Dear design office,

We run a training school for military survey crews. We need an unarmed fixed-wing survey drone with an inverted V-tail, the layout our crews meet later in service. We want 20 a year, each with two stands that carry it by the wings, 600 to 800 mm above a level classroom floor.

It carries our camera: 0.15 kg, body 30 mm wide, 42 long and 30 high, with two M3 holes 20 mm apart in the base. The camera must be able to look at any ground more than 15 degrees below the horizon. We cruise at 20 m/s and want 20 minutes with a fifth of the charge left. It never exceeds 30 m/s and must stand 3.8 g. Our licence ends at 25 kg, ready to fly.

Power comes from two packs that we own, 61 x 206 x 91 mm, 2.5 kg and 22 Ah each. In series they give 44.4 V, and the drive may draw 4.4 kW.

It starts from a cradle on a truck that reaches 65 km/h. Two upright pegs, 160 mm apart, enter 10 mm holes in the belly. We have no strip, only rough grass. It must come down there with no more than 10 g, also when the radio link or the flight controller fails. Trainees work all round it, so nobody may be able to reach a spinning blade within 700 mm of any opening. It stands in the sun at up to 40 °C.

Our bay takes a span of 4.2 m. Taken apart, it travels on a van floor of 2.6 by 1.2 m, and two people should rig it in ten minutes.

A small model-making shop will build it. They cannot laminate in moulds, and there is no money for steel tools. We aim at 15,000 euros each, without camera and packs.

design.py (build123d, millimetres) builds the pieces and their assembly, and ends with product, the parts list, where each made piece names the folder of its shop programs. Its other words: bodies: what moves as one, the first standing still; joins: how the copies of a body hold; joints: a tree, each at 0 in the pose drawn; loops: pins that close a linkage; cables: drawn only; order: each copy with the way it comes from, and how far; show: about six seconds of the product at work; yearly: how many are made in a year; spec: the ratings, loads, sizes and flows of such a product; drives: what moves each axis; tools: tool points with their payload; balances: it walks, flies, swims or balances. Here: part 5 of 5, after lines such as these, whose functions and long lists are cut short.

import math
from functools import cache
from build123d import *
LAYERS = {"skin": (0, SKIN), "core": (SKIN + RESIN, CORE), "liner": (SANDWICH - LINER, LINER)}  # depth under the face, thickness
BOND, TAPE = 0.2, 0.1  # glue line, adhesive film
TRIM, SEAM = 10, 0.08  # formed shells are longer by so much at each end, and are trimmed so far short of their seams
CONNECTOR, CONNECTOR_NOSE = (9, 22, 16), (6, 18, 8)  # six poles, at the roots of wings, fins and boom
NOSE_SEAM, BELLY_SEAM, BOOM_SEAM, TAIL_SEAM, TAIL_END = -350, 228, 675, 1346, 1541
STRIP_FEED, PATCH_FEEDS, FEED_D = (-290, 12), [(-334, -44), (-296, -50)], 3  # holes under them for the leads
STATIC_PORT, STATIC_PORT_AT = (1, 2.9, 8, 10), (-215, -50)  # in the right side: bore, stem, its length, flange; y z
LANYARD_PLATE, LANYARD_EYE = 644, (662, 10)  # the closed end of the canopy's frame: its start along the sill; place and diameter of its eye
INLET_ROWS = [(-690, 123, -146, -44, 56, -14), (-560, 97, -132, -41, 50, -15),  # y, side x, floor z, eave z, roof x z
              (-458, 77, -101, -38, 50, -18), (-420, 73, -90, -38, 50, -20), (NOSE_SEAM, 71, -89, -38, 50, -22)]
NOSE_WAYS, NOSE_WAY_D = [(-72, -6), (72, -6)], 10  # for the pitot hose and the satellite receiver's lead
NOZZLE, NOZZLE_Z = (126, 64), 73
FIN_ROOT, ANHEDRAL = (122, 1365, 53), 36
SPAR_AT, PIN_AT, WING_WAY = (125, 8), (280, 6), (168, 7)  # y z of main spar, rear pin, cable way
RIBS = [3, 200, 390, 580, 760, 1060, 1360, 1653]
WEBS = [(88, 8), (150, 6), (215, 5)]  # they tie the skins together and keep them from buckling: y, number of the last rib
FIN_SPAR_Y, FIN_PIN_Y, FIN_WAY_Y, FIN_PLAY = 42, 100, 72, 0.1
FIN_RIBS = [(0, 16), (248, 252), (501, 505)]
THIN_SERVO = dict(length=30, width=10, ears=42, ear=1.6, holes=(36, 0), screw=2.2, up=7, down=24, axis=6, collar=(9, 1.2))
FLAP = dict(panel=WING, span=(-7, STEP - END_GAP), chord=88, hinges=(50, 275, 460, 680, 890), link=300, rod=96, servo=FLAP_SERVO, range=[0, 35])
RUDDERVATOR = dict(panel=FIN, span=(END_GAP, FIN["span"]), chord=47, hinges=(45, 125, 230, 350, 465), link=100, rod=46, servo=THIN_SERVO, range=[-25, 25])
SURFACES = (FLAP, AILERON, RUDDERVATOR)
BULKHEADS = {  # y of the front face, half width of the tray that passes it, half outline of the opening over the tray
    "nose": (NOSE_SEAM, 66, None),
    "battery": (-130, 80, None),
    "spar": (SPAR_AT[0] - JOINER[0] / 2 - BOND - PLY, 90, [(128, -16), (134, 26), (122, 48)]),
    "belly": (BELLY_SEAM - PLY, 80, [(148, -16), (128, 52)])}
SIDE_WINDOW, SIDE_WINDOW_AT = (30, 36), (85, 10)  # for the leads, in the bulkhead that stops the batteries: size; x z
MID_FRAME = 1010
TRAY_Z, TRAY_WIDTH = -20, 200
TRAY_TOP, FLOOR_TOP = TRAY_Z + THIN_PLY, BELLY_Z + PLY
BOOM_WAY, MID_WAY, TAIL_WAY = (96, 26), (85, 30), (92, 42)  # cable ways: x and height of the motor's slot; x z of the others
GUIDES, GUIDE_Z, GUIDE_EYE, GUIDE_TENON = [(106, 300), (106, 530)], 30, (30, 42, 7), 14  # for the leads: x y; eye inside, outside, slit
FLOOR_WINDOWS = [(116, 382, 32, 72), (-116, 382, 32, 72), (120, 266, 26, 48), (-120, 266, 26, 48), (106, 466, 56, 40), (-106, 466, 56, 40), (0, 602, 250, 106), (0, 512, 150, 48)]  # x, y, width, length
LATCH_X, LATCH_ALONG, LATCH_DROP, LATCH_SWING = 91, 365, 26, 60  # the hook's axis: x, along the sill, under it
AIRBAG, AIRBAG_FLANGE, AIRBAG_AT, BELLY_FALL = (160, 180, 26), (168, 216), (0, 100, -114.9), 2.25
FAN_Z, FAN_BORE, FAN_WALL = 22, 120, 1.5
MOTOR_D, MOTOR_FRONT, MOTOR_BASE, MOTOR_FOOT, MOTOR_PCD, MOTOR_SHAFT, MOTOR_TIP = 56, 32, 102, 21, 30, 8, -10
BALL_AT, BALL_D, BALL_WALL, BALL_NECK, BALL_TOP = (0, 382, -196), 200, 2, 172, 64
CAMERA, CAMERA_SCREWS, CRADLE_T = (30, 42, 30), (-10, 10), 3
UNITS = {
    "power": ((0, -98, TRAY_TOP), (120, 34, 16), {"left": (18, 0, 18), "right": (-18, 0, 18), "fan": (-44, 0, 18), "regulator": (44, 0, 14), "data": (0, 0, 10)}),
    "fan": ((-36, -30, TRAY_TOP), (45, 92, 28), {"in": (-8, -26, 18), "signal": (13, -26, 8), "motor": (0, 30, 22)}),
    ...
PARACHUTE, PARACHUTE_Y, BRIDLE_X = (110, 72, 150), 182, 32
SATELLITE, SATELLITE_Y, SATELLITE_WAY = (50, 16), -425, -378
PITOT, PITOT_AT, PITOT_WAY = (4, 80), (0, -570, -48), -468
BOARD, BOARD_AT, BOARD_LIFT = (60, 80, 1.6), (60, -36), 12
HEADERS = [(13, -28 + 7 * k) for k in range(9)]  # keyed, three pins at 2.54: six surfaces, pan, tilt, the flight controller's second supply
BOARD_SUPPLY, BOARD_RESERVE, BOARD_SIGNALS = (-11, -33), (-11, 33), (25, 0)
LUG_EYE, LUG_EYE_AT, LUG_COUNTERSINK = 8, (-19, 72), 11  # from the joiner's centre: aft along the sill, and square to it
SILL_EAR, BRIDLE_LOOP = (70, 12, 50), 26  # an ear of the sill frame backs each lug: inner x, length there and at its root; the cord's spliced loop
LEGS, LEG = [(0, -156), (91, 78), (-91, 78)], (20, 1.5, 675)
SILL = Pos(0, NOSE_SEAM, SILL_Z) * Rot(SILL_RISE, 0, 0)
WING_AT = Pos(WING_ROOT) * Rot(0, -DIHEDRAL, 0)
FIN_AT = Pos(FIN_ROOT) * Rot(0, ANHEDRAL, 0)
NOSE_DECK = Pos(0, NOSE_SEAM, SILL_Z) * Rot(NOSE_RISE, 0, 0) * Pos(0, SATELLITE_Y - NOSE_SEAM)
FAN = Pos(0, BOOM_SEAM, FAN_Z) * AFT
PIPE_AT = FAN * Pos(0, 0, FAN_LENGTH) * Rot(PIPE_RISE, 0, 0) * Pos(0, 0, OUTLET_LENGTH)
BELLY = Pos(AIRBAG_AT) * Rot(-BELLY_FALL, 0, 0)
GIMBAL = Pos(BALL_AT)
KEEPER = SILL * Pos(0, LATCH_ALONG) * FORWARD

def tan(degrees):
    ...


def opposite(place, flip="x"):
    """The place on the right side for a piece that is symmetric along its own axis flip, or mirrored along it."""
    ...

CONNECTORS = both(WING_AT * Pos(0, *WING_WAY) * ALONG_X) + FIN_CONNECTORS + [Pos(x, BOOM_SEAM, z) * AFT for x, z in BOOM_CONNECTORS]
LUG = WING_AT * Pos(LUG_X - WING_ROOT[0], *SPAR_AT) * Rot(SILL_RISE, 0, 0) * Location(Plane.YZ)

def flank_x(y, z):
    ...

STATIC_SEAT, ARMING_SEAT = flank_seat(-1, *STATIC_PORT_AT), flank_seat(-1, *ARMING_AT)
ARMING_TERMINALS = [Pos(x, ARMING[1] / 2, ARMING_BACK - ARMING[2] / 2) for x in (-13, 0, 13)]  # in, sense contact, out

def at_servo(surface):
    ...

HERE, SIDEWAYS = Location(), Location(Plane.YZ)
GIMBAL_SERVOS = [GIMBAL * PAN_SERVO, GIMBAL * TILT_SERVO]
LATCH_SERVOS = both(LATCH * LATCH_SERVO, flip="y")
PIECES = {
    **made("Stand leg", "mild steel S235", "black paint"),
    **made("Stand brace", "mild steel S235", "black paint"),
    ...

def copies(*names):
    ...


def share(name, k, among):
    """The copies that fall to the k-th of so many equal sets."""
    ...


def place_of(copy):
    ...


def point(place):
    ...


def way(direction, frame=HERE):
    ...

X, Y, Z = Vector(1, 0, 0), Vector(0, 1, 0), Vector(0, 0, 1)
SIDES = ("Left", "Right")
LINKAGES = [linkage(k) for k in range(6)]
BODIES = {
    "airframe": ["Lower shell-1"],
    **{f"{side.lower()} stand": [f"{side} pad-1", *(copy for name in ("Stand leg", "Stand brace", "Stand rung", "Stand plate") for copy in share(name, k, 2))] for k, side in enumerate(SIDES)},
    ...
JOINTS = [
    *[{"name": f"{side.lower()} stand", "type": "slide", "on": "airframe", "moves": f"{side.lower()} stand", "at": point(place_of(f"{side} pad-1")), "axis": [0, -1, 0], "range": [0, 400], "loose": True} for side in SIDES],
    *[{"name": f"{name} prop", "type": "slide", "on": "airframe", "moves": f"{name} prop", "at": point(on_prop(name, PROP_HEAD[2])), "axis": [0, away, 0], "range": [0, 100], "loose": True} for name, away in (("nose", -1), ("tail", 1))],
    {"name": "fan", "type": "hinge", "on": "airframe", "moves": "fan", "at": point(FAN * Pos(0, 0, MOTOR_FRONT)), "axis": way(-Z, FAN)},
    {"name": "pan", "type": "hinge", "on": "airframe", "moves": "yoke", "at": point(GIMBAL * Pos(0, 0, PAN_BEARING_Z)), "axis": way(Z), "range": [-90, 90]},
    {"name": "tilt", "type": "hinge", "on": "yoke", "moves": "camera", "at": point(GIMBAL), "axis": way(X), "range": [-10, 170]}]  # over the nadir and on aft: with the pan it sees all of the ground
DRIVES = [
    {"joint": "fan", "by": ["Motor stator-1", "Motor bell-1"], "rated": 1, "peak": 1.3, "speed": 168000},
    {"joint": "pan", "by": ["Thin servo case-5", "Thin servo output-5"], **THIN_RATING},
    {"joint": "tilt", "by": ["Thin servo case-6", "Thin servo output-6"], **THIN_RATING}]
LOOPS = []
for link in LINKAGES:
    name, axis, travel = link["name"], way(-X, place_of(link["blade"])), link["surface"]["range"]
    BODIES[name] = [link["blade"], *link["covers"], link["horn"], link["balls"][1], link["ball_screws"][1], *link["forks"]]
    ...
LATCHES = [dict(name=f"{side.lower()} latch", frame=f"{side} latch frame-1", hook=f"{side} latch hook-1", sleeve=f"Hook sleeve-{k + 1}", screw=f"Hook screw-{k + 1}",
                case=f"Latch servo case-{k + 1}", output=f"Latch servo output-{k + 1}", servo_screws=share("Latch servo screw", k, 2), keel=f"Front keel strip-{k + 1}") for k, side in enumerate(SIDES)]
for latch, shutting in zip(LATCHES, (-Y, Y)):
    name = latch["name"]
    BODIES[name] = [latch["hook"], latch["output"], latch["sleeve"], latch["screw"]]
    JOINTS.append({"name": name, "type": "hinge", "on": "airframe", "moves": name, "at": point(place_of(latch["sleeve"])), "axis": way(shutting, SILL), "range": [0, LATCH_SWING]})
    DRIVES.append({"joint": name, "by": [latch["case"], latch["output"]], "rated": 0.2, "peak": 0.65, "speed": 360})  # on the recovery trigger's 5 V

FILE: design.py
# ---- Joins. Glue is methacrylate on ABS and acrylic, retaining compound at bearings, and epoxy elsewhere.
# Machine screws that have no self-locking nut take a threadlocker that plastics bear.
def joined(how, first, *others):
    return [[other, first, how] for other in others]


def layers_of(side, half, panel):
    return [f"{side} {half} {panel} {layer}-1" for layer in LAYERS]


def sandwich_joins(side, panel, nose_strip, *framework):
    walls = [layers_of(side, half, panel) for half in ("upper", "lower")]
    return [join for outer, core, liner in walls for join in (*joined("glue", outer, core, nose_strip), *joined("glue", liner, core, *framework))]


BULKHEAD_COPIES = copies(*[f"{name.title()} bulkhead" for name in (*BULKHEADS, "rear")])
ON_TRAY = copies("Power module", "Regulator", "Reserve regulator", "Flight controller", "Recovery trigger", "Telemetry radio", "Receiver", "Airspeed sensor", "Parachute")
SOCKETS, PLUGS = copies("Root socket"), copies("Root plug")
JOINS = [
    *joined("glue", "Lower shell-1", *BULKHEAD_COPIES, *copies("Front keel strip", "Rear keel strip", "Floor", "Upper shell", "Left root fairing", "Right root fairing", "Patch aerial", "Static port", "Arming socket", "Airbag frame")),
    *joined("glue", "Upper shell-1", *BULKHEAD_COPIES, *copies("Sill frame", "Front keel strip", "Rear keel strip", "Left root fairing", "Right root fairing", "Left side pod", "Right side pod", "Left strip aerial", "Right strip aerial")),
    *joined("glue", "Tray-1", *BULKHEAD_COPIES[:4], *ON_TRAY),  # the units peel off: they stand on hook-and-loop pads
    *joined("glue", "Tray-1", "Speed controller-1", "Front duct-1"),  # in sealant, round the heat sink
    *joined("glue", "Front duct-1", *BULKHEAD_COPIES[:2]),
    *joined("glue", "Middle duct-1", *BULKHEAD_COPIES[2:4], "Front duct-1", "Rear duct-1"),
    *joined("glue", "Nose bulkhead-1", "Battery buffer-1"),
    *joined("glue", "Airbag frame-1", *copies("Airbag anchor nut", "Spar bulkhead")),
    *[[a, b, "glue"] for a, b in zip(SOCKETS, copies("Left root fairing", "Right root fairing", "Tail block", "Tail block", "Rear bulkhead", "Rear bulkhead"))],
    *[[a, b, "glue"] for a, b in zip(PLUGS, copies("Wing rib 1", "Fin rib 1", "Fan frame", "Fan frame"))],
    *joined("glue", "Floor-1", *BULKHEAD_COPIES[3:], "Rear duct-1"),
    *joined("glue", "Floor-1", *copies("Belly anchor nut", "Cable guide")),
    *joined("glue", "Wing joiner-1", *copies("Joiner saddle", "Bridle lug", "Left root fairing", "Right root fairing")),
    *joined("glue", "Rear joiner-1", *copies("Left root fairing", "Right root fairing")),
    *joined("glue", "Sill frame-1", *copies("Sill magnet", "Bridle lug")),
    *joined("glue", "Canopy frame-1", *copies("Canopy", "Canopy magnet", "Canopy pin", "Canopy keeper")),
    *[join for latch in LATCHES for join in joined("glue", latch["frame"], "Sill frame-1", "Upper shell-1", latch["keel"])],
    *joined("glue", "Canopy-1", "Canopy grip-1"),
    *[[a, b, "magnet"] for a, b in zip(copies("Canopy magnet"), copies("Sill magnet"))],  # they seat it; with the latches open, a hand at the grip tips it off and the parachute lifts it
    *joined("glue", "Nose-1", *copies("Inlet duct", "Front canopy", "Satellite receiver")),
    *joined("press", "Nose-1", *copies("Nose insert")),  # knurled and melted in
    *joined("glue", "Disc ring-1", "Upper dish-1", "Lower dish-1"),
    *joined("glue", "Upper dish-1", "Balance weight-1"),  # with elastic polyurethane; the disc's screws carry it
    *joined("glue", "Inlet duct-1", "Pitot tube-1"),
    *joined("glue", "Belly cover-1", "Belly frame-1", "Dome ring-1"),
    *joined("glue", "Dome ring-1", "Camera dome-1"),
    *joined("glue", "Pan housing-1", "Pan bearing outer ring-1"),
    *joined("glue", "Camera yoke-1", "Pan bearing inner ring-1", "Tilt bearing outer ring-1"),
    *joined("glue", "Tilt pin-1", "Tilt bearing inner ring-1", "Camera cradle-1"),
    *joined("glue", "Left boom half-1", *copies("Right boom half", "Fan frame", "Boom frame", "Longeron", "Tail block", "Top panel"), *share("Stringer", 0, 2)),
    *joined("glue", "Right boom half-1", *copies("Fan frame", "Boom frame", "Longeron", "Tail block"), *share("Stringer", 1, 2)),
    *joined("glue", "Boom frame-1", *copies("Stringer")),
    *joined("glue", "Fan frame-1", *copies("Boom anchor nut", "Fan anchor nut", "Boom dowel")),
    *joined("glue", "Tail pipe-1", *copies("Fan outlet", "Boom frame", "Tail block")),
    *joined("press", "Arming socket-1", "Arming plug-1"),  # held by its spring contacts and pulled by hand
    *joined("glue", "Prop head-1", *copies("Nose prop board", "Nose prop pad")), ["Nose prop board-2", "Nose prop board-1", "glue"],
    *joined("glue", "Prop head-2", *copies("Tail prop board", "Tail prop pad")), ["Tail prop board-2", "Tail prop board-1", "glue"],
    *[[strap, held, "tie"] for strap in copies("Battery strap") for held in copies("Battery", "Tray")],
    *[["Reserve strap-1", held, "tie"] for held in copies("Reserve battery", "Tray")]]
for k, side in enumerate(SIDES):
    n, legs, braces = k + 1, share("Stand leg", k, 2), share("Stand brace", k, 2)
    ribs, fin_ribs = [f"Wing rib {r + 1}-{n}" for r in range(len(RIBS))], [f"Fin rib {r + 1}-{n}" for r in range(len(FIN_RIBS))]
    webs, plugs = [f"Wing web {w + 1}-{n}" for w in range(len(WEBS))], share("Tube plug", k, 2)
    JOINS += [  # the stands are MIG welded in a jig
        *joined("weld", f"Stand plate-{n}", *legs), *joined("weld", legs[0], *braces), [f"{side} pad-1", f"Stand plate-{n}", "glue"],
        *joined("weld", legs[1], *braces[:3], *share("Stand rung", k, 2)), *joined("weld", legs[2], *braces[3:], *share("Stand rung", k, 2)),
        *joined("glue", f"Inner spar-{n}", *ribs[:5], *share("Spar bush", k, 2)),
        *joined("glue", f"Outer spar-{n}", *ribs[5:], *share("Spar bush", k, 2)),
        *joined("glue", f"Rear socket tube-{n}", *ribs[:2], f"Lock block-{n}"), [f"{side} tip cap-1", ribs[-1], "glue"],
        [plugs[0], "Rear joiner-1", "glue"], [plugs[1], f"Fin spar-{n}", "glue"],
        *joined("glue", f"{side} nose strip-1", ribs[0], ribs[-1]), *sandwich_joins(side, "wing", f"{side} nose strip-1", *ribs, *webs, f"{side} rear spar-1"),
        *joined("glue", f"Fin spar-{n}", *fin_ribs[:2]), [f"Fin pin-{n}", fin_ribs[0], "glue"],
        *joined("glue", f"Fin nose strip-{n}", fin_ribs[0], fin_ribs[-1]), *sandwich_joins(side, "fin", f"Fin nose strip-{n}", *fin_ribs, f"Fin rear spar-{n}")]
for link in LINKAGES:
    JOINS += [*joined("glue", link["blade"], *link["covers"], link["horn"], *link["forks"]), *joined("glue", link["spar"], *link["tongues"]),
              [link["frame"], link["liner"], "glue"]]


# ---- Order of assembly
def put(names, direction=None, travel=40, frame=HERE):
    return {"put": [names] if isinstance(names, str) else list(names), **({"from": way(direction, frame), "travel": travel} if direction is not None else {})}


def driven(names, travel=25, sense=1):
    """Fasteners come in along their own axes; parallel ones in one step."""
    ways = {}
    for name in names:
        ways.setdefault(tuple(way(Z * sense, place_of(name))), []).append(name)
    return [{"put": group, "from": list(direction), "travel": travel} for direction, group in ways.items()]


def threaded_in(names, *moves):
    """The moves, from their place outward, of pieces that have no straight way in."""
    return {"put": names, "path": [[round(v * move.length, 3) for v in way(move)] for move in moves]}


def fastened(*pieces, travel=25):
    return [step for piece in pieces for step in driven(copies(piece), travel)]


def group(name, *steps_):
    return {"group": name, "steps": list(steps_)}


def linkage_groups(link):
    name, servo, rod, blade = link["name"], place_of(link["case"]), place_of(link["rod"]), place_of(link["blade"])
    return [
        group(f"{name} servo", put([link["case"], link["output"]]), put(link["arm"], Z, 10, servo), *driven([link["spline_screw"]]),
              put(link["hatch"], -Z, 40, place_of(link["hatch"])), *driven(link["servo_screws"], 12)),
        group(f"{name} pushrod", put(link["rod"]), *[put(names, Z * s, 20, rod) for k, s in enumerate((1, -1)) for names in (link["nuts"][k], [link["ends"][k], link["balls"][k]])]),
        group(name, put(link["blade"]), *[put(cover, Z * s, 10, blade) for cover, s in zip(link["covers"], (1, -1))], put(link["horn"], -Z, 15, blade),
              *[put(pair, -Y, 35, blade) for pair in zip(link["tongues"], link["forks"])])]


def linkage_steps(link):
    name = link["name"]
    return [put(f"@{name}", Y, 30, place_of(link["blade"])), put(f"@{name} servo", -Z, 30, place_of(link["hatch"])), *driven(link["hatch_screws"]),
            put(f"@{name} pushrod", Z, 15, place_of(link["case"])), *driven(link["ball_screws"], 15)]


def sandwich_group(side, half, panel, *fittings):
    outer, core, liner = layers_of(side, half, panel)
    inward, frame = Z if half == "lower" else -Z, place_of(outer)
    return group(f"{side} {half} {panel} wall", put(outer), *[put(name, inward, 50, frame) for name in (core, liner, *fittings)])


def latch_groups(latch):
    name = latch["name"]
    return [group(f"{name} servo", put([latch["case"], latch["output"]]), put(latch["hook"], Z, 10, KEEPER), *driven([latch["sleeve"]]), *driven([latch["screw"]])),
            group(name, put(latch["frame"]), put(f"@{name} servo", -Z, 30, KEEPER), *driven(latch["servo_screws"], 35))]


def side_groups(k):
    side, n = SIDES[k], k + 1
    wing, fin, out = place_of(f"{side} upper wing skin-1"), place_of(f"{side} upper fin skin-1"), X * (1 - 2 * k)
    flap, aileron, ruddervator = LINKAGES[3 * k:3 * k + 3]
    stand, bushes = place_of(f"Stand plate-{n}"), share("Spar bush", k, 2)
    return [
        group(f"{side} stand", put(f"Stand plate-{n}"), put(share("Stand leg", k, 2), -Z, 20, stand), put(share("Stand rung", k, 2), Y, 25, stand),
              *[put(share("Stand brace", 2 * k + j, 4), (Vector(leg) - LEGS[0]).cross(Z) * leg[0], 30, stand) for j, leg in enumerate(LEGS[1:])]),
        *linkage_groups(flap), *linkage_groups(aileron), *linkage_groups(ruddervator),
        group(f"{side} outer spar", put(f"Outer spar-{n}"), put(bushes[1], -out, 140, wing), put(bushes[0], -out, 30, wing)),
        sandwich_group(side, "lower", "wing", flap["frame"], aileron["frame"]), sandwich_group(side, "upper", "wing"),
        sandwich_group(side, "lower", "fin", ruddervator["frame"]), sandwich_group(side, "upper", "fin"),
        group(f"{side} wing", put(f"Inner spar-{n}"), *[put(f"Wing rib {r}-{n}", -out, RIBS[r - 1] + 10, wing) for r in (5, 4, 3, 2, 1)],
              put(f"Rear socket tube-{n}", -out, 215, wing), put(f"@{side} outer spar", out, 140, wing),
              *[put(f"Wing rib {r}-{n}", out, RIBS[-1] - RIBS[r - 1] + 30, wing) for r in (6, 7, 8)], put([f"Wing web {w}-{n}" for w in (1, 2, 3)], Z, 70, wing),
              put(PLUGS[k], -out, 25, wing), put(f"Lock block-{n}", -Z, 20, wing), put(f"{side} nose strip-1", -Y, 30, wing), put(f"@{side} lower wing wall", -Z, 30, wing), put(flap["spar"], Z, 40, wing),
              put(f"@{side} upper wing wall", Z, 60, wing), *linkage_steps(flap), *linkage_steps(aileron), put(f"{side} tip cap-1", out, 30, wing)),
        group(f"{side} fin", put(f"Fin spar-{n}"), put(share("Tube plug", k, 2)[1], -out, 40, fin), put(f"Fin rib 1-{n}", -out, 80, fin), put(f"Fin rib 2-{n}", out, 20, fin),
              put([f"Fin pin-{n}", PLUGS[2 + k]], -out, 30, fin), put(f"Fin nose strip-{n}", -Y, 20, fin), put(f"Fin rib 3-{n}", Y, 20, fin),
              put(f"@{side} lower fin wall", -Z, 20, fin), put(ruddervator["spar"], Z, 20, fin), put(f"@{side} upper fin wall", Z, 20, fin), *linkage_steps(ruddervator))]


RIGHT_WING, RIGHT_FIN = opposite(WING_AT), opposite(FIN_AT)
ORDER = [
    *side_groups(0), *side_groups(1),
    *[group(f"{name} prop", put(f"{name} prop board-1"), put(f"{name} prop board-2", Z, 600, place_of(head)), put(head, Z, 20, place_of(head)), put(f"{name} prop pad-1", Z, 20, place_of(head)))
      for name, head in (("Nose", "Prop head-1"), ("Tail", "Prop head-2"))],
    group("gimbal", put("Pan housing-1"), put(copies("Pan bearing outer ring", "Pan bearing inner ring"), -Z, 15),
          put(["Thin servo case-5", "Thin servo output-5"], Z, 20), *driven(share("Thin servo screw", 4, 6)), put("Camera yoke-1", -Z, 70), *driven(["Spline screw-7"], 170),
          threaded_in(["Camera cradle-1"], X * 1.1, Z * -40), put(["Thin servo case-6", "Thin servo output-6"], X, 20), *driven(share("Thin servo screw", 5, 6)), *driven(["Spline screw-8"], 60),
          put(copies("Tilt bearing outer ring", "Tilt bearing inner ring"), -X, 15), put("Tilt pin-1", -X, 20), put("Camera-1", -Y, 50), *fastened("Camera screw")),
    group("nose", put("Nose-1"), *fastened("Nose insert"), put("Inlet duct-1", -Y, 340), put("Pitot tube-1", -Y, 150), put("Satellite receiver-1", Z, 20),
          put("Nose bulkhead-1", Y, 20), *fastened("Nose washer", "Nose screw"),
          put("Front canopy-1", Z, 40), put("Upper dish-1", -Z, 20), put("Balance weight-1", -Z, 40), *fastened("Disc screw"), put("Disc ring-1", -Z, 20), put("Lower dish-1", -Z, 20)),
    group("fan", put("Fan housing-1"), put(copies("Motor stator", "Motor bell"), -Z, 130, FAN), *fastened("Motor screw", travel=120), put("Impeller-1", -Z, 60, FAN),
          *fastened("Impeller washer", "Impeller nut")),
    group("boom", put("Fan frame-1"), *fastened("Boom anchor nut", "Fan anchor nut", "Boom dowel"), put(PLUGS[4:], -Y, 25), put("@fan", -Z, 200, FAN),
          *fastened("Fan bolt"), put("Fan outlet-1", Z, 90, FAN), put("Tail pipe-1", Z, 30, PIPE_AT), put("Boom frame-1", Z, 360, PIPE_AT), put("Tail block-1", Z, 40, PIPE_AT), *driven(SOCKETS[2:4]),
          put("Longeron-1", -Z, 20), put("Longeron-2", Z, 20), *[put(name, -Y, 20, place_of(name)) for name in copies("Stringer")],
          put("Left boom half-1", X, 180), put("Right boom half-1", -X, 180), put("Top panel-1", Z, 20)),
    group("joiner", put("Wing joiner-1"), put("Bridle lug-1", X, 400, WING_AT), put("Bridle lug-2", -X, 400, RIGHT_WING)),
    group("spar frame", put("Spar bulkhead-1"), put("@joiner", Y, 40), put(copies("Joiner saddle"), Y, 45), *fastened("Saddle bolt", "Saddle washer", "Saddle nut")),
    *latch_groups(LATCHES[0]), *latch_groups(LATCHES[1]),
    group("sill", put("Sill frame-1"), put("@left latch", -Z, 20, SILL), put("@right latch", -Z, 20, SILL)),
    group("frame", put("Tray-1"), put("Battery bulkhead-1", -Y, 240), put("@spar frame", Y, 140), put("Belly bulkhead-1", Y, 20),
          *fastened("Board standoff", "Standoff screw", "Servo board", "Board screw"), put("Front duct-1", -Y, 350), put("Middle duct-1", Y, 260),
          put("Floor-1", Y, 20), put("Rear duct-1", Vector(0, 11, 3), 60), put("Rear bulkhead-1", Y, 20), put(SOCKETS[4:], Y, 25), put(copies("Cable guide"), Z, 20),
          *fastened("Belly anchor nut", "Damper", "Damper foot screw"), put("@gimbal", -Z, 40), *fastened("Damper head screw"),
          put("@nose", -Y, 30), put("@boom", Y, 40), *fastened("Boom washer", "Boom bolt"),
          put("Battery buffer-1", Y, 20), put("Front keel strip-1", X, 30), put("Front keel strip-2", -X, 30), put("@sill", Z, 80)),
    group("lower shell", put("Lower shell-1"), put("Airbag frame-1", Z, 130), *fastened("Airbag anchor nut", "Arming socket"), put("Static port-1", -Z, 20, STATIC_SEAT)),
    group("belly", put("Belly cover-1"), put("Dome ring-1", Z, 100), put("Camera dome-1", -Z, 30), put("Belly frame-1", Z, 20)),
    group("canopy", put("Canopy frame-1"), *fastened("Canopy magnet", "Canopy pin"), put("Canopy keeper-1", Z, 30, SILL), put("Canopy-1", Z, 30, SILL), put("Canopy grip-1", -X, 20)),
    group("aircraft", put("@frame"), put("@lower shell", -Z, 240), put(copies("Rear keel strip"), Z, 30),
          put("Upper shell-1", Z, 130), *fastened("Sill magnet"), put("Left root fairing-1", X, 330, WING_AT),
          threaded_in(["Rear joiner-1"], Plane(WING_AT).x_dir * -142, Vector(-480, 0, 5)), put("Right root fairing-1", -X, 330, RIGHT_WING),
          *driven(copies("Tube plug")[::2], 40, -1), *driven(SOCKETS[:2]), put("Left side pod-1", X + Z, 30), put("Right side pod-1", Z - X, 30),
          put(["Left strip aerial-1", *share("Patch aerial", 0, 2)], X, 15), put(["Right strip aerial-1", *share("Patch aerial", 1, 2)], -X, 15),
          put("@belly", -Z, 170), *fastened("Belly screw", travel=110), put("Airbag-1", -Z, 40, BELLY), *fastened("Airbag screw"),
          threaded_in(["Recovery trigger-1"], Z * 20, X * -20, Z * 100), put([*(name for name in ON_TRAY if name != "Recovery trigger-1"), "Speed controller-1"], Z, 120),
          put("@Left wing", X, 300, WING_AT), put("@Right wing", -X, 300, RIGHT_WING), put("@Left fin", X, 60, FIN_AT), put("@Right fin", -X, 60, RIGHT_FIN), *fastened("Lock screw", travel=85),
          put(copies("Battery"), Z, 120), threaded_in(["Reserve battery-1"], Z * 16.5, Y * -24, Z * 20, X * 8, Z * 80), {"put": copies("Battery strap", "Reserve strap"), "in_place": "wound"},
          put("@canopy", Z, 80, SILL), *fastened("Arming plug")),
    {"put": ["@Left stand"]}, {"put": ["@Right stand"], "from": [0, 0, 1], "travel": 50},
    {"put": ["@Nose prop"], "from": [0, 0, 1], "travel": 50}, {"put": ["@Tail prop"], "from": [0, 0, 1], "travel": 50},
    {"put": copies("Left pad", "Right pad"), "from": [0, 0, 1], "travel": 30}, {"put": ["@aircraft"], "from": [0, 0, 1], "travel": 400}]


# ---- Cables, all
def lead(d, finish, *corners, body="airframe"):
    """A cable along straight runs between corners, which it takes in arcs."""
    corners, through = [Vector(c) for c in corners], []
    mark = lambda p, heading: through.append([body, point(Pos(p)), way(heading)])
    mark(corners[0], corners[1] - corners[0])
    for a, b, c in zip(corners, corners[1:], corners[2:]):
        if (turn := (b - a).get_angle(c - b)) < 8:
            mark(b, c - a)
            continue
        back = min(max(4.5 * d, 8) * max(tan(turn / 2), 0.6), 0.48 * (b - a).length * (1 + (a is corners[0])), 0.48 * (c - b).length * (1 + (c is corners[-1])))
        mark(b - (b - a).normalized() * back, b - a)
        mark(b + (c - b).normalized() * back, c - b)
    mark(corners[-1], corners[-1] - corners[-2])
    return {"d": d, "finish": finish, "through": through}


def socket(name, which):
    at, size, sockets = UNITS[name]
    return Vector(at) + (*sockets[which][:2], size[2])


def on_board(spot):
    return Vector(*BOARD_AT, TRAY_TOP + BOARD_LIFT + BOARD[2]) + spot


def rising(start, z):
    return [start, Vector(start.X, start.Y, z)]


def arch(start, end, z, *by):
    return [*rising(start, z), *by, *rising(end, z)[::-1]]


def pair(*corners):
    return ribbon(POWER_LEAD, ("red", "black"), *corners)


def ribbon(d, finishes, *corners, body="airframe"):
    """Cores side by side. They start in a row along x, or along y if they run across, and the row swings round with each bend."""
    corners = [Vector(c) for c in corners]
    runs = [(b - a).normalized() for a, b in zip(corners, corners[1:])]
    across = Y if abs(runs[0].X) > 0.7 else X
    rows = [(across - runs[0] * runs[0].dot(across)).normalized()]
    for a, b in zip(runs, runs[1:] + runs[-1:]):
        rows.append(rows[-1] - a * (rows[-1].dot(a + b) / a.dot(a + b)))
    return [lead(d, f"{finish} plastic", *[c + row * d * (k - (len(finishes) - 1) / 2) for c, row in zip(corners, rows)], body=body) for k, finish in enumerate(finishes)]


def within(frame, *spots):
    return [(frame * Pos(spot)).position for spot in spots]


def servo_exit(place, servo):
    """The lead's way into a servo: a corner, and the grommet."""
    return within(place, (servo["axis"] + 9, 0, 4 - servo["down"]), (servo["axis"], 0, 4 - servo["down"]))


def in_connector(k, end):
    """A lead's way into the back of the k-th root plug (end 1) or socket (-1)."""
    return within(CONNECTORS[k], *[(0, 0, end * (CONNECTOR[2] + z)) for z in (14, BOND)])

def from_header(k, side):
    """From the k-th header aft, over the joiner and past the parachute."""
    z = 45 - 2.5 * k
    return [*rising(on_board(HEADERS[k]), z), Vector(side * 68, 92, z), Vector(side * 68, WING_WAY[0], z)]


def servo_leads(k):
    """From the board to a root socket, for a fin on through the boom, and from the root plug to the servo."""
    (n, kind), side = divmod(k, 3), 1 - 2 * (k // 3)
    surface, servo = SURFACES[kind], SURFACES[kind]["servo"]
    sided = lambda *corners: [(side * x, y, z) for x, y, z in corners]
    into_servo = sided(*within(at_servo(surface), (servo["axis"] + 9, 0, -16 - servo["down"])), *servo_exit(at_servo(surface), servo))
    if surface is RUDDERVATOR:
        runs = [[*from_header(k, side), *sided(*[(x, y + along, GUIDE_Z - 6) for (x, y), along in zip(GUIDES, (-15, 15))]), *in_connector(4 + n, -1)],
                [*in_connector(4 + n, 1)[::-1], *sided((MID_WAY[0], MID_FRAME, MID_WAY[1]), (TAIL_WAY[0], FIN_ROOT[1] + FIN_WAY_Y, TAIL_WAY[1])), *in_connector(2 + n, -1)],
                [*in_connector(2 + n, 1)[::-1], *into_servo]]
    else:
        beside = Y * (2 if surface is FLAP else -2)
        last_rib = sided(*within(WING_AT, (max(x for x in RIBS if x < surface["link"]) + 14, WING_WAY[0] + beside.Y, WING_WAY[1])))
        runs = [[*from_header(k, side), *[p + beside for p in in_connector(n, -1)]], [*[p + beside for p in in_connector(n, 1)[::-1]], *last_rib, *into_servo]]
    return [core for run in runs for core in ribbon(*SERVO_CORES, *run)]


def under_floor(side, y, z):
    """Through the front guide, and down through a window of the floor."""
    x, window = side * GUIDES[0][0], side * FLOOR_WINDOWS[0][0]
    return [(x, GUIDES[0][1] - 15, z), (x, GUIDES[0][1] + 15, z), (window, y, z)]


def gimbal_lead(cores, start, side, *on_yoke):
    """Under the floor, then in a slack loop round the pan shaft to the yoke."""
    fixed = ribbon(*cores, *start, *under_floor(side, BALL_AT[1] + 20, GUIDE_Z - 8), *within(GIMBAL, (side * FLOOR_WINDOWS[0][0], 20, 100), (side * 42, 22, 100), (side * 42, 22, 88)))
    moving = ribbon(*cores, *within(GIMBAL, (side * 42, 22, 56), (side * 42, 0, 48)), *on_yoke, body="yoke")
    return [{**a, "through": a["through"] + b["through"]} for a, b in zip(fixed, moving)]


def bridle(side):
    """A leg of the parachute's bridle: aramid cord, 6 kN, spliced into the eye of a lug. It is 600 long, and the rest is packed with the parachute."""
    top, r = TRAY_TOP + PARACHUTE[2] - 20, BRIDLE_LOOP / 2
    x, y, z = (LUG * Pos(LUG_EYE_AT)).position
    turn = [(BRIDLE_X, SPAR_AT[0], top), (x - r, y, top), (x - r, y, z), (x + r, y, z), (x + r, y, z + 2 * r), (x - r + 4, y, z + 2 * r)]
    return lead(4, "yellow plastic", *[(side * a, b, c) for a, b, c in ((BRIDLE_X, PARACHUTE_Y - PARACHUTE[1] / 2, top), *turn)])


def lanyard():
    """4 m of nylon cord, packed with the parachute, from its crown to the eye of the canopy's frame: the canopy comes down on top of the parachute."""
    eye, edge = LANYARD_EYE[0], LANYARD_PLATE - 6
    turn = within(SILL, (0, eye, 24), (0, eye, -4), (2, edge, -4), (2, edge, 12), (2, (eye + edge) / 2, 28))
    return lead(2, "yellow plastic", (0, PARACHUTE_Y + PARACHUTE[1] / 2, TRAY_TOP + PARACHUTE[2] - 5), *turn)


def latch_lead(k):
    """From the recovery trigger, under the other leads, up to a latch's servo."""
    corner, grommet = servo_exit(LATCH_SERVOS[k], THIN_SERVO)
    return ribbon(*SERVO_CORES, *rising(socket("trigger", LATCHES[k]["name"]), 9), Vector(corner.X, corner.Y, 20), corner, grommet)


def side_window(side, z):
    """Forward through the window beside the batteries."""
    return [(side * (SIDE_WINDOW_AT[0] - 8), BULKHEADS["battery"][0] + along, z) for along in (25, -25)]


def aerial_lead(start, side, feed):
    y, z = feed
    down = [(side * 88, -185, 0), (side * 88, -215, -34)] * (z < TRAY_Z)
    return lead(1.2, "black rubber", *rising(start, 23), *side_window(side, 23), *down, (side * 82, y, z), (side * (flank_x(y, z) + TAPE), y, z))


def arming_way(k, z):
    """Down from height z into the arming socket's k-th terminal."""
    terminal = (ARMING_SEAT * ARMING_TERMINALS[k]).position
    return rising(terminal, z)[::-1]


POWER_LEAD, SUPPLY_CORES, RESERVE_CORES, SWITCH_CORES = 6.5, (2.6, ("red", "black")), (1.3, ("red", "black")), (1, ("red", "black"))  # 8, 16, 22 and 26 AWG
SERVO_CORES, DATA_CORES, PULSE_CORES = (1.3, ("orange", "red", "brown")), (1, ("red", "white", "yellow", "black")), (1, (*["orange"] * 8, "black"))
POLE = X * POWER_LEAD * 0.7
MOTOR_EXIT = BOOM_SEAM + MOTOR_BASE - MOTOR_FOOT / 2
CABLES = [
    *[cable for name in ("left", "right") for cable in pair((socket("power", name).X, BULKHEADS["battery"][0], 60), *rising(socket("power", name), 60)[::-1])],
    lead(POWER_LEAD, "red plastic", *rising(socket("power", "fan") - POLE, 34), *arming_way(0, 34)),
    lead(POWER_LEAD, "red plastic", *rising(socket("fan", "in") - POLE, 40), *arming_way(2, 40)),
    lead(POWER_LEAD, "black plastic", *arch(socket("power", "fan") + POLE, socket("fan", "in") + POLE, 40)),
    *ribbon(POWER_LEAD, ("red", "yellow", "black"), *rising(socket("fan", "motor"), 38), (UNITS["fan"][0][0], 44, 38), (-GUIDES[0][0], 88, 38), (-GUIDES[0][0], GUIDES[0][1], GUIDE_Z + 2),
            (-GUIDES[1][0], GUIDES[1][1] + 20, GUIDE_Z + 2), (-BOOM_WAY[0], BOOM_SEAM - 30, FAN_Z), (-BOOM_WAY[0], MOTOR_EXIT, FAN_Z), (1 - MOTOR_D / 2, MOTOR_EXIT, FAN_Z)),
    *[core for start, end, z in ((socket("power", "regulator"), socket("regulator", "in"), 18), (socket("regulator", "servo"), on_board(BOARD_SUPPLY), 27), (socket("reserve", "out"), on_board(BOARD_RESERVE), 30))
      for core in ribbon(*SUPPLY_CORES, *arch(start, end, z))],
    *[core for name, end in (("logic", socket("regulator", "logic")), *((name, socket(name, "data")) for name in ("air", "radio", "receiver", "trigger")))
      for core in ribbon(*DATA_CORES, *arch(socket("controller", name), end, 14))],
    *ribbon(*DATA_CORES, *arch(socket("controller", "power"), socket("power", "data"), 44)),
    *ribbon(*PULSE_CORES, *arch(socket("controller", "servos"), on_board(BOARD_SIGNALS), 52)),
    *ribbon(*RESERVE_CORES, *arch(on_board(HEADERS[-1]), socket("reserve regulator", "in"), 18)),
    *ribbon(*RESERVE_CORES, *arch(socket("reserve regulator", "out"), socket("controller", "reserve"), 14)),
    *ribbon(*SWITCH_CORES, *arch(socket("trigger", "throttle"), socket("fan", "signal"), 26)),
    *ribbon(*SERVO_CORES, *arch(socket("trigger", "receiver"), socket("receiver", "cut"), 19)),
    *ribbon(*SWITCH_CORES, *rising(socket("trigger", "arming"), 21), (-80, 18, 21), *arming_way(1, 21)),
    *ribbon(*SWITCH_CORES, *rising(socket("trigger", "parachute"), 24), (0, 96, 24), (0, PARACHUTE_Y - PARACHUTE[1] / 2, 24)),
    *ribbon(*SWITCH_CORES, *rising(socket("trigger", "airbag"), 14), *[(x, socket("trigger", "airbag").Y, z) for x, z in ((105, 14), (105, -95), (AIRBAG[0] / 2, -95))]),
    *ribbon(*DATA_CORES, *rising(socket("controller", "satellite"), 21), (20, -80, 21), *side_window(1, 20), *[(NOSE_WAYS[1][0], NOSE_SEAM + along, NOSE_WAYS[1][1]) for along in (25, -25)],
            (0, SATELLITE_WAY, NOSE_WAYS[1][1]), *within(NOSE_DECK, (0, SATELLITE_WAY - SATELLITE_Y + 1, 12), (0, SATELLITE[0] / 2, 12))),
    *[core for k in range(6) for core in servo_leads(k)], *latch_lead(0), *latch_lead(1),
    *ribbon(*SERVO_CORES, *from_header(6, 1), *under_floor(1, BALL_AT[1], GUIDE_Z - 10), (FLOOR_WINDOWS[0][0], BALL_AT[1], -70), (60, BALL_AT[1], -70), *servo_exit(GIMBAL_SERVOS[0], THIN_SERVO)),
    *gimbal_lead(SERVO_CORES, from_header(7, 1), 1, *within(GIMBAL, (46, -16, 36), (52, -16, -15)), *servo_exit(GIMBAL_SERVOS[1], THIN_SERVO)),
    *gimbal_lead(DATA_CORES, [*rising(socket("radio", "camera"), 27), (-68, 96, 27), (-68, WING_WAY[0], 27)], -1, *within(GIMBAL, (-48, 0, 0), (-CAMERA[0] / 2, 0, 0))),
    aerial_lead(socket("radio", "left"), 1, STRIP_FEED), aerial_lead(socket("radio", "right"), -1, STRIP_FEED),
    *[aerial_lead(socket("receiver", k), 1 - 2 * (k // 2), PATCH_FEEDS[k % 2]) for k in range(4)],
    lead(4, "clear", *rising(socket("air", "hose"), 12), (-66, -10, 12), *side_window(-1, 12), *[(NOSE_WAYS[0][0], NOSE_SEAM + along, NOSE_WAYS[0][1]) for along in (25, -25)],
         (0, PITOT_WAY, -2), (0, PITOT_WAY, PITOT_AT[2]), (0, PITOT_AT[1] + PITOT[1], PITOT_AT[2])),
    lead(4, "clear", *rising(socket("air", "static"), 12), (-88, -10, 12), (-88, STATIC_PORT_AT[0], 12), *within(STATIC_SEAT, (0, 0, STATIC_PORT[2] + 16), (0, 0, STATIC_PORT[2]))),
    bridle(1), bridle(-1), lanyard()]

product = {
    "name": "Fixed-wing survey UAV with inverted V-tail",
    "yearly": 20,
    "pieces": PIECES,
    "bodies": BODIES,
    "joins": JOINS,
    "joints": JOINTS,
    "loops": LOOPS,
    "drives": DRIVES,
    "tools": [{"on": "Camera cradle-1", "at": point(GIMBAL), "payload_kg": 0.15}],
    # It has no wheels: it lifts off the pegs of a cradle on a vehicle, and comes down on its parachute and airbag. The bag reaches 270 below the camera dome
    #   and takes the 298 J of 5 m/s in 220 of that, at about 7 g. The stands and props are for a level floor only.
    "balances": True,
    # Rails
    #   44.4 V, 102 A: two 6S 22 Ah batteries in series > power module (current sensor), on 8 AWG pairs with keyed 150 A plugs
    #   44.4 V, 99 A: power module (125 A fuse) > arming plug > speed controller (130 A, limited to 30000 rpm) > three 8 AWG leads with bullet plugs > fan motor
    #     Pulling the plug, from outside, stops the fan and makes parachute and airbag safe; the servos stay alive
    #   44.4 V, 3 A: power module (5 A fuse of its own) > 16 AWG pair > regulator
    #   6.8 V, 15 A: regulator, or the reserve battery if that fails > 16 AWG pairs > servo board; all eight servos stalled draw 2 x 2.6 + 6 x 1.2 = 12.4 A
    #   5 V, 3 A: regulator > flight controller, which feeds its sensors and radios through their own leads, and falls back on the next rail
    #   5 V, 3 A: header 9 of the servo board > 22 AWG pair > reserve regulator > 22 AWG pair > second input of the flight controller
    # Servo board: headers 1 to 3 left flap, aileron, ruddervator; 4 to 6 the right ones; 7 pan; 8 tilt. Each has its own fuse, 3 A for a flap, as for header 9, and 2 A for the others,
    #   its pulses straight from the flight controller, and a flat three-core lead of 22 AWG; driver and position sensor are inside each servo, and none has a brake
    #   Wings, fins and boom plug in as they are pushed home. Their leads are laid before the skins close, and each servo unplugs under its hatch
    #   The plugs on the leads are not drawn
    # Flight controller: the power module's current and voltage, satellite receiver with compass, airspeed sensor (hoses from the pitot tube and the static port), receiver (four patch aerials),
    # and telemetry radio (two strip aerials)
    # Recovery trigger, on its own cell: the throttle's pulses pass through it. On the receiver's cut-off signal, which its failsafe also gives when the radio link is lost, or when the flight controller falls silent,
    #   it stops them, so that the speed controller shuts down, opens both canopy latches, and 0.3 s later releases parachute and airbag
    #   Each latch servo has a 5 V 2 A output of its own and a three-core lead of 22 AWG, and draws 0.9 A stalled. The pilot's arming switch shuts the latches,
    #   and the trigger lets the throttle's pulses through only after that. Nothing but a release or pulling the arming plug opens them again
    "cables": CABLES,
    "order": ORDER,
    "show": [
        {"move": {"left latch": LATCH_SWING, "right latch": LATCH_SWING}, "seconds": 0.3},
        {"move": {"fan": 1440}, "seconds": 0.6},
        {"move": {"left flap": 35, "right flap": 35, "left ruddervator": -25, "right ruddervator": -25, "tilt": 45, "fan": 2880}, "seconds": 1.4},
        {"move": {"left flap": 0, "right flap": 0, "left aileron": -20, "right aileron": 20, "left ruddervator": -25, "right ruddervator": 25, "pan": 80, "fan": 4320}, "seconds": 1.4},
        {"move": {"left aileron": 20, "right aileron": -20, "left ruddervator": 25, "right ruddervator": -25, "pan": -80, "tilt": 130, "fan": 5760}, "seconds": 1.6},
        {"move": {"left aileron": 0, "right aileron": 0, "left ruddervator": 0, "right ruddervator": 0, "pan": 0, "tilt": 0, "fan": 7200}, "seconds": 1.2},
        {"move": {"left latch": 0, "right latch": 0}, "seconds": 0.3}],
    "spec": {"grams": 34900, "size": [3820, 2300, 860], "volts": 44.4, "watts": 4400,
             "flows": [{"of": "air", "bar": 0.04, "in": point(Pos(0, INLET_ROWS[1][0], -90)), "out": point(Pos(0, TAIL_END - TRIM, NOZZLE_Z))}]},
}
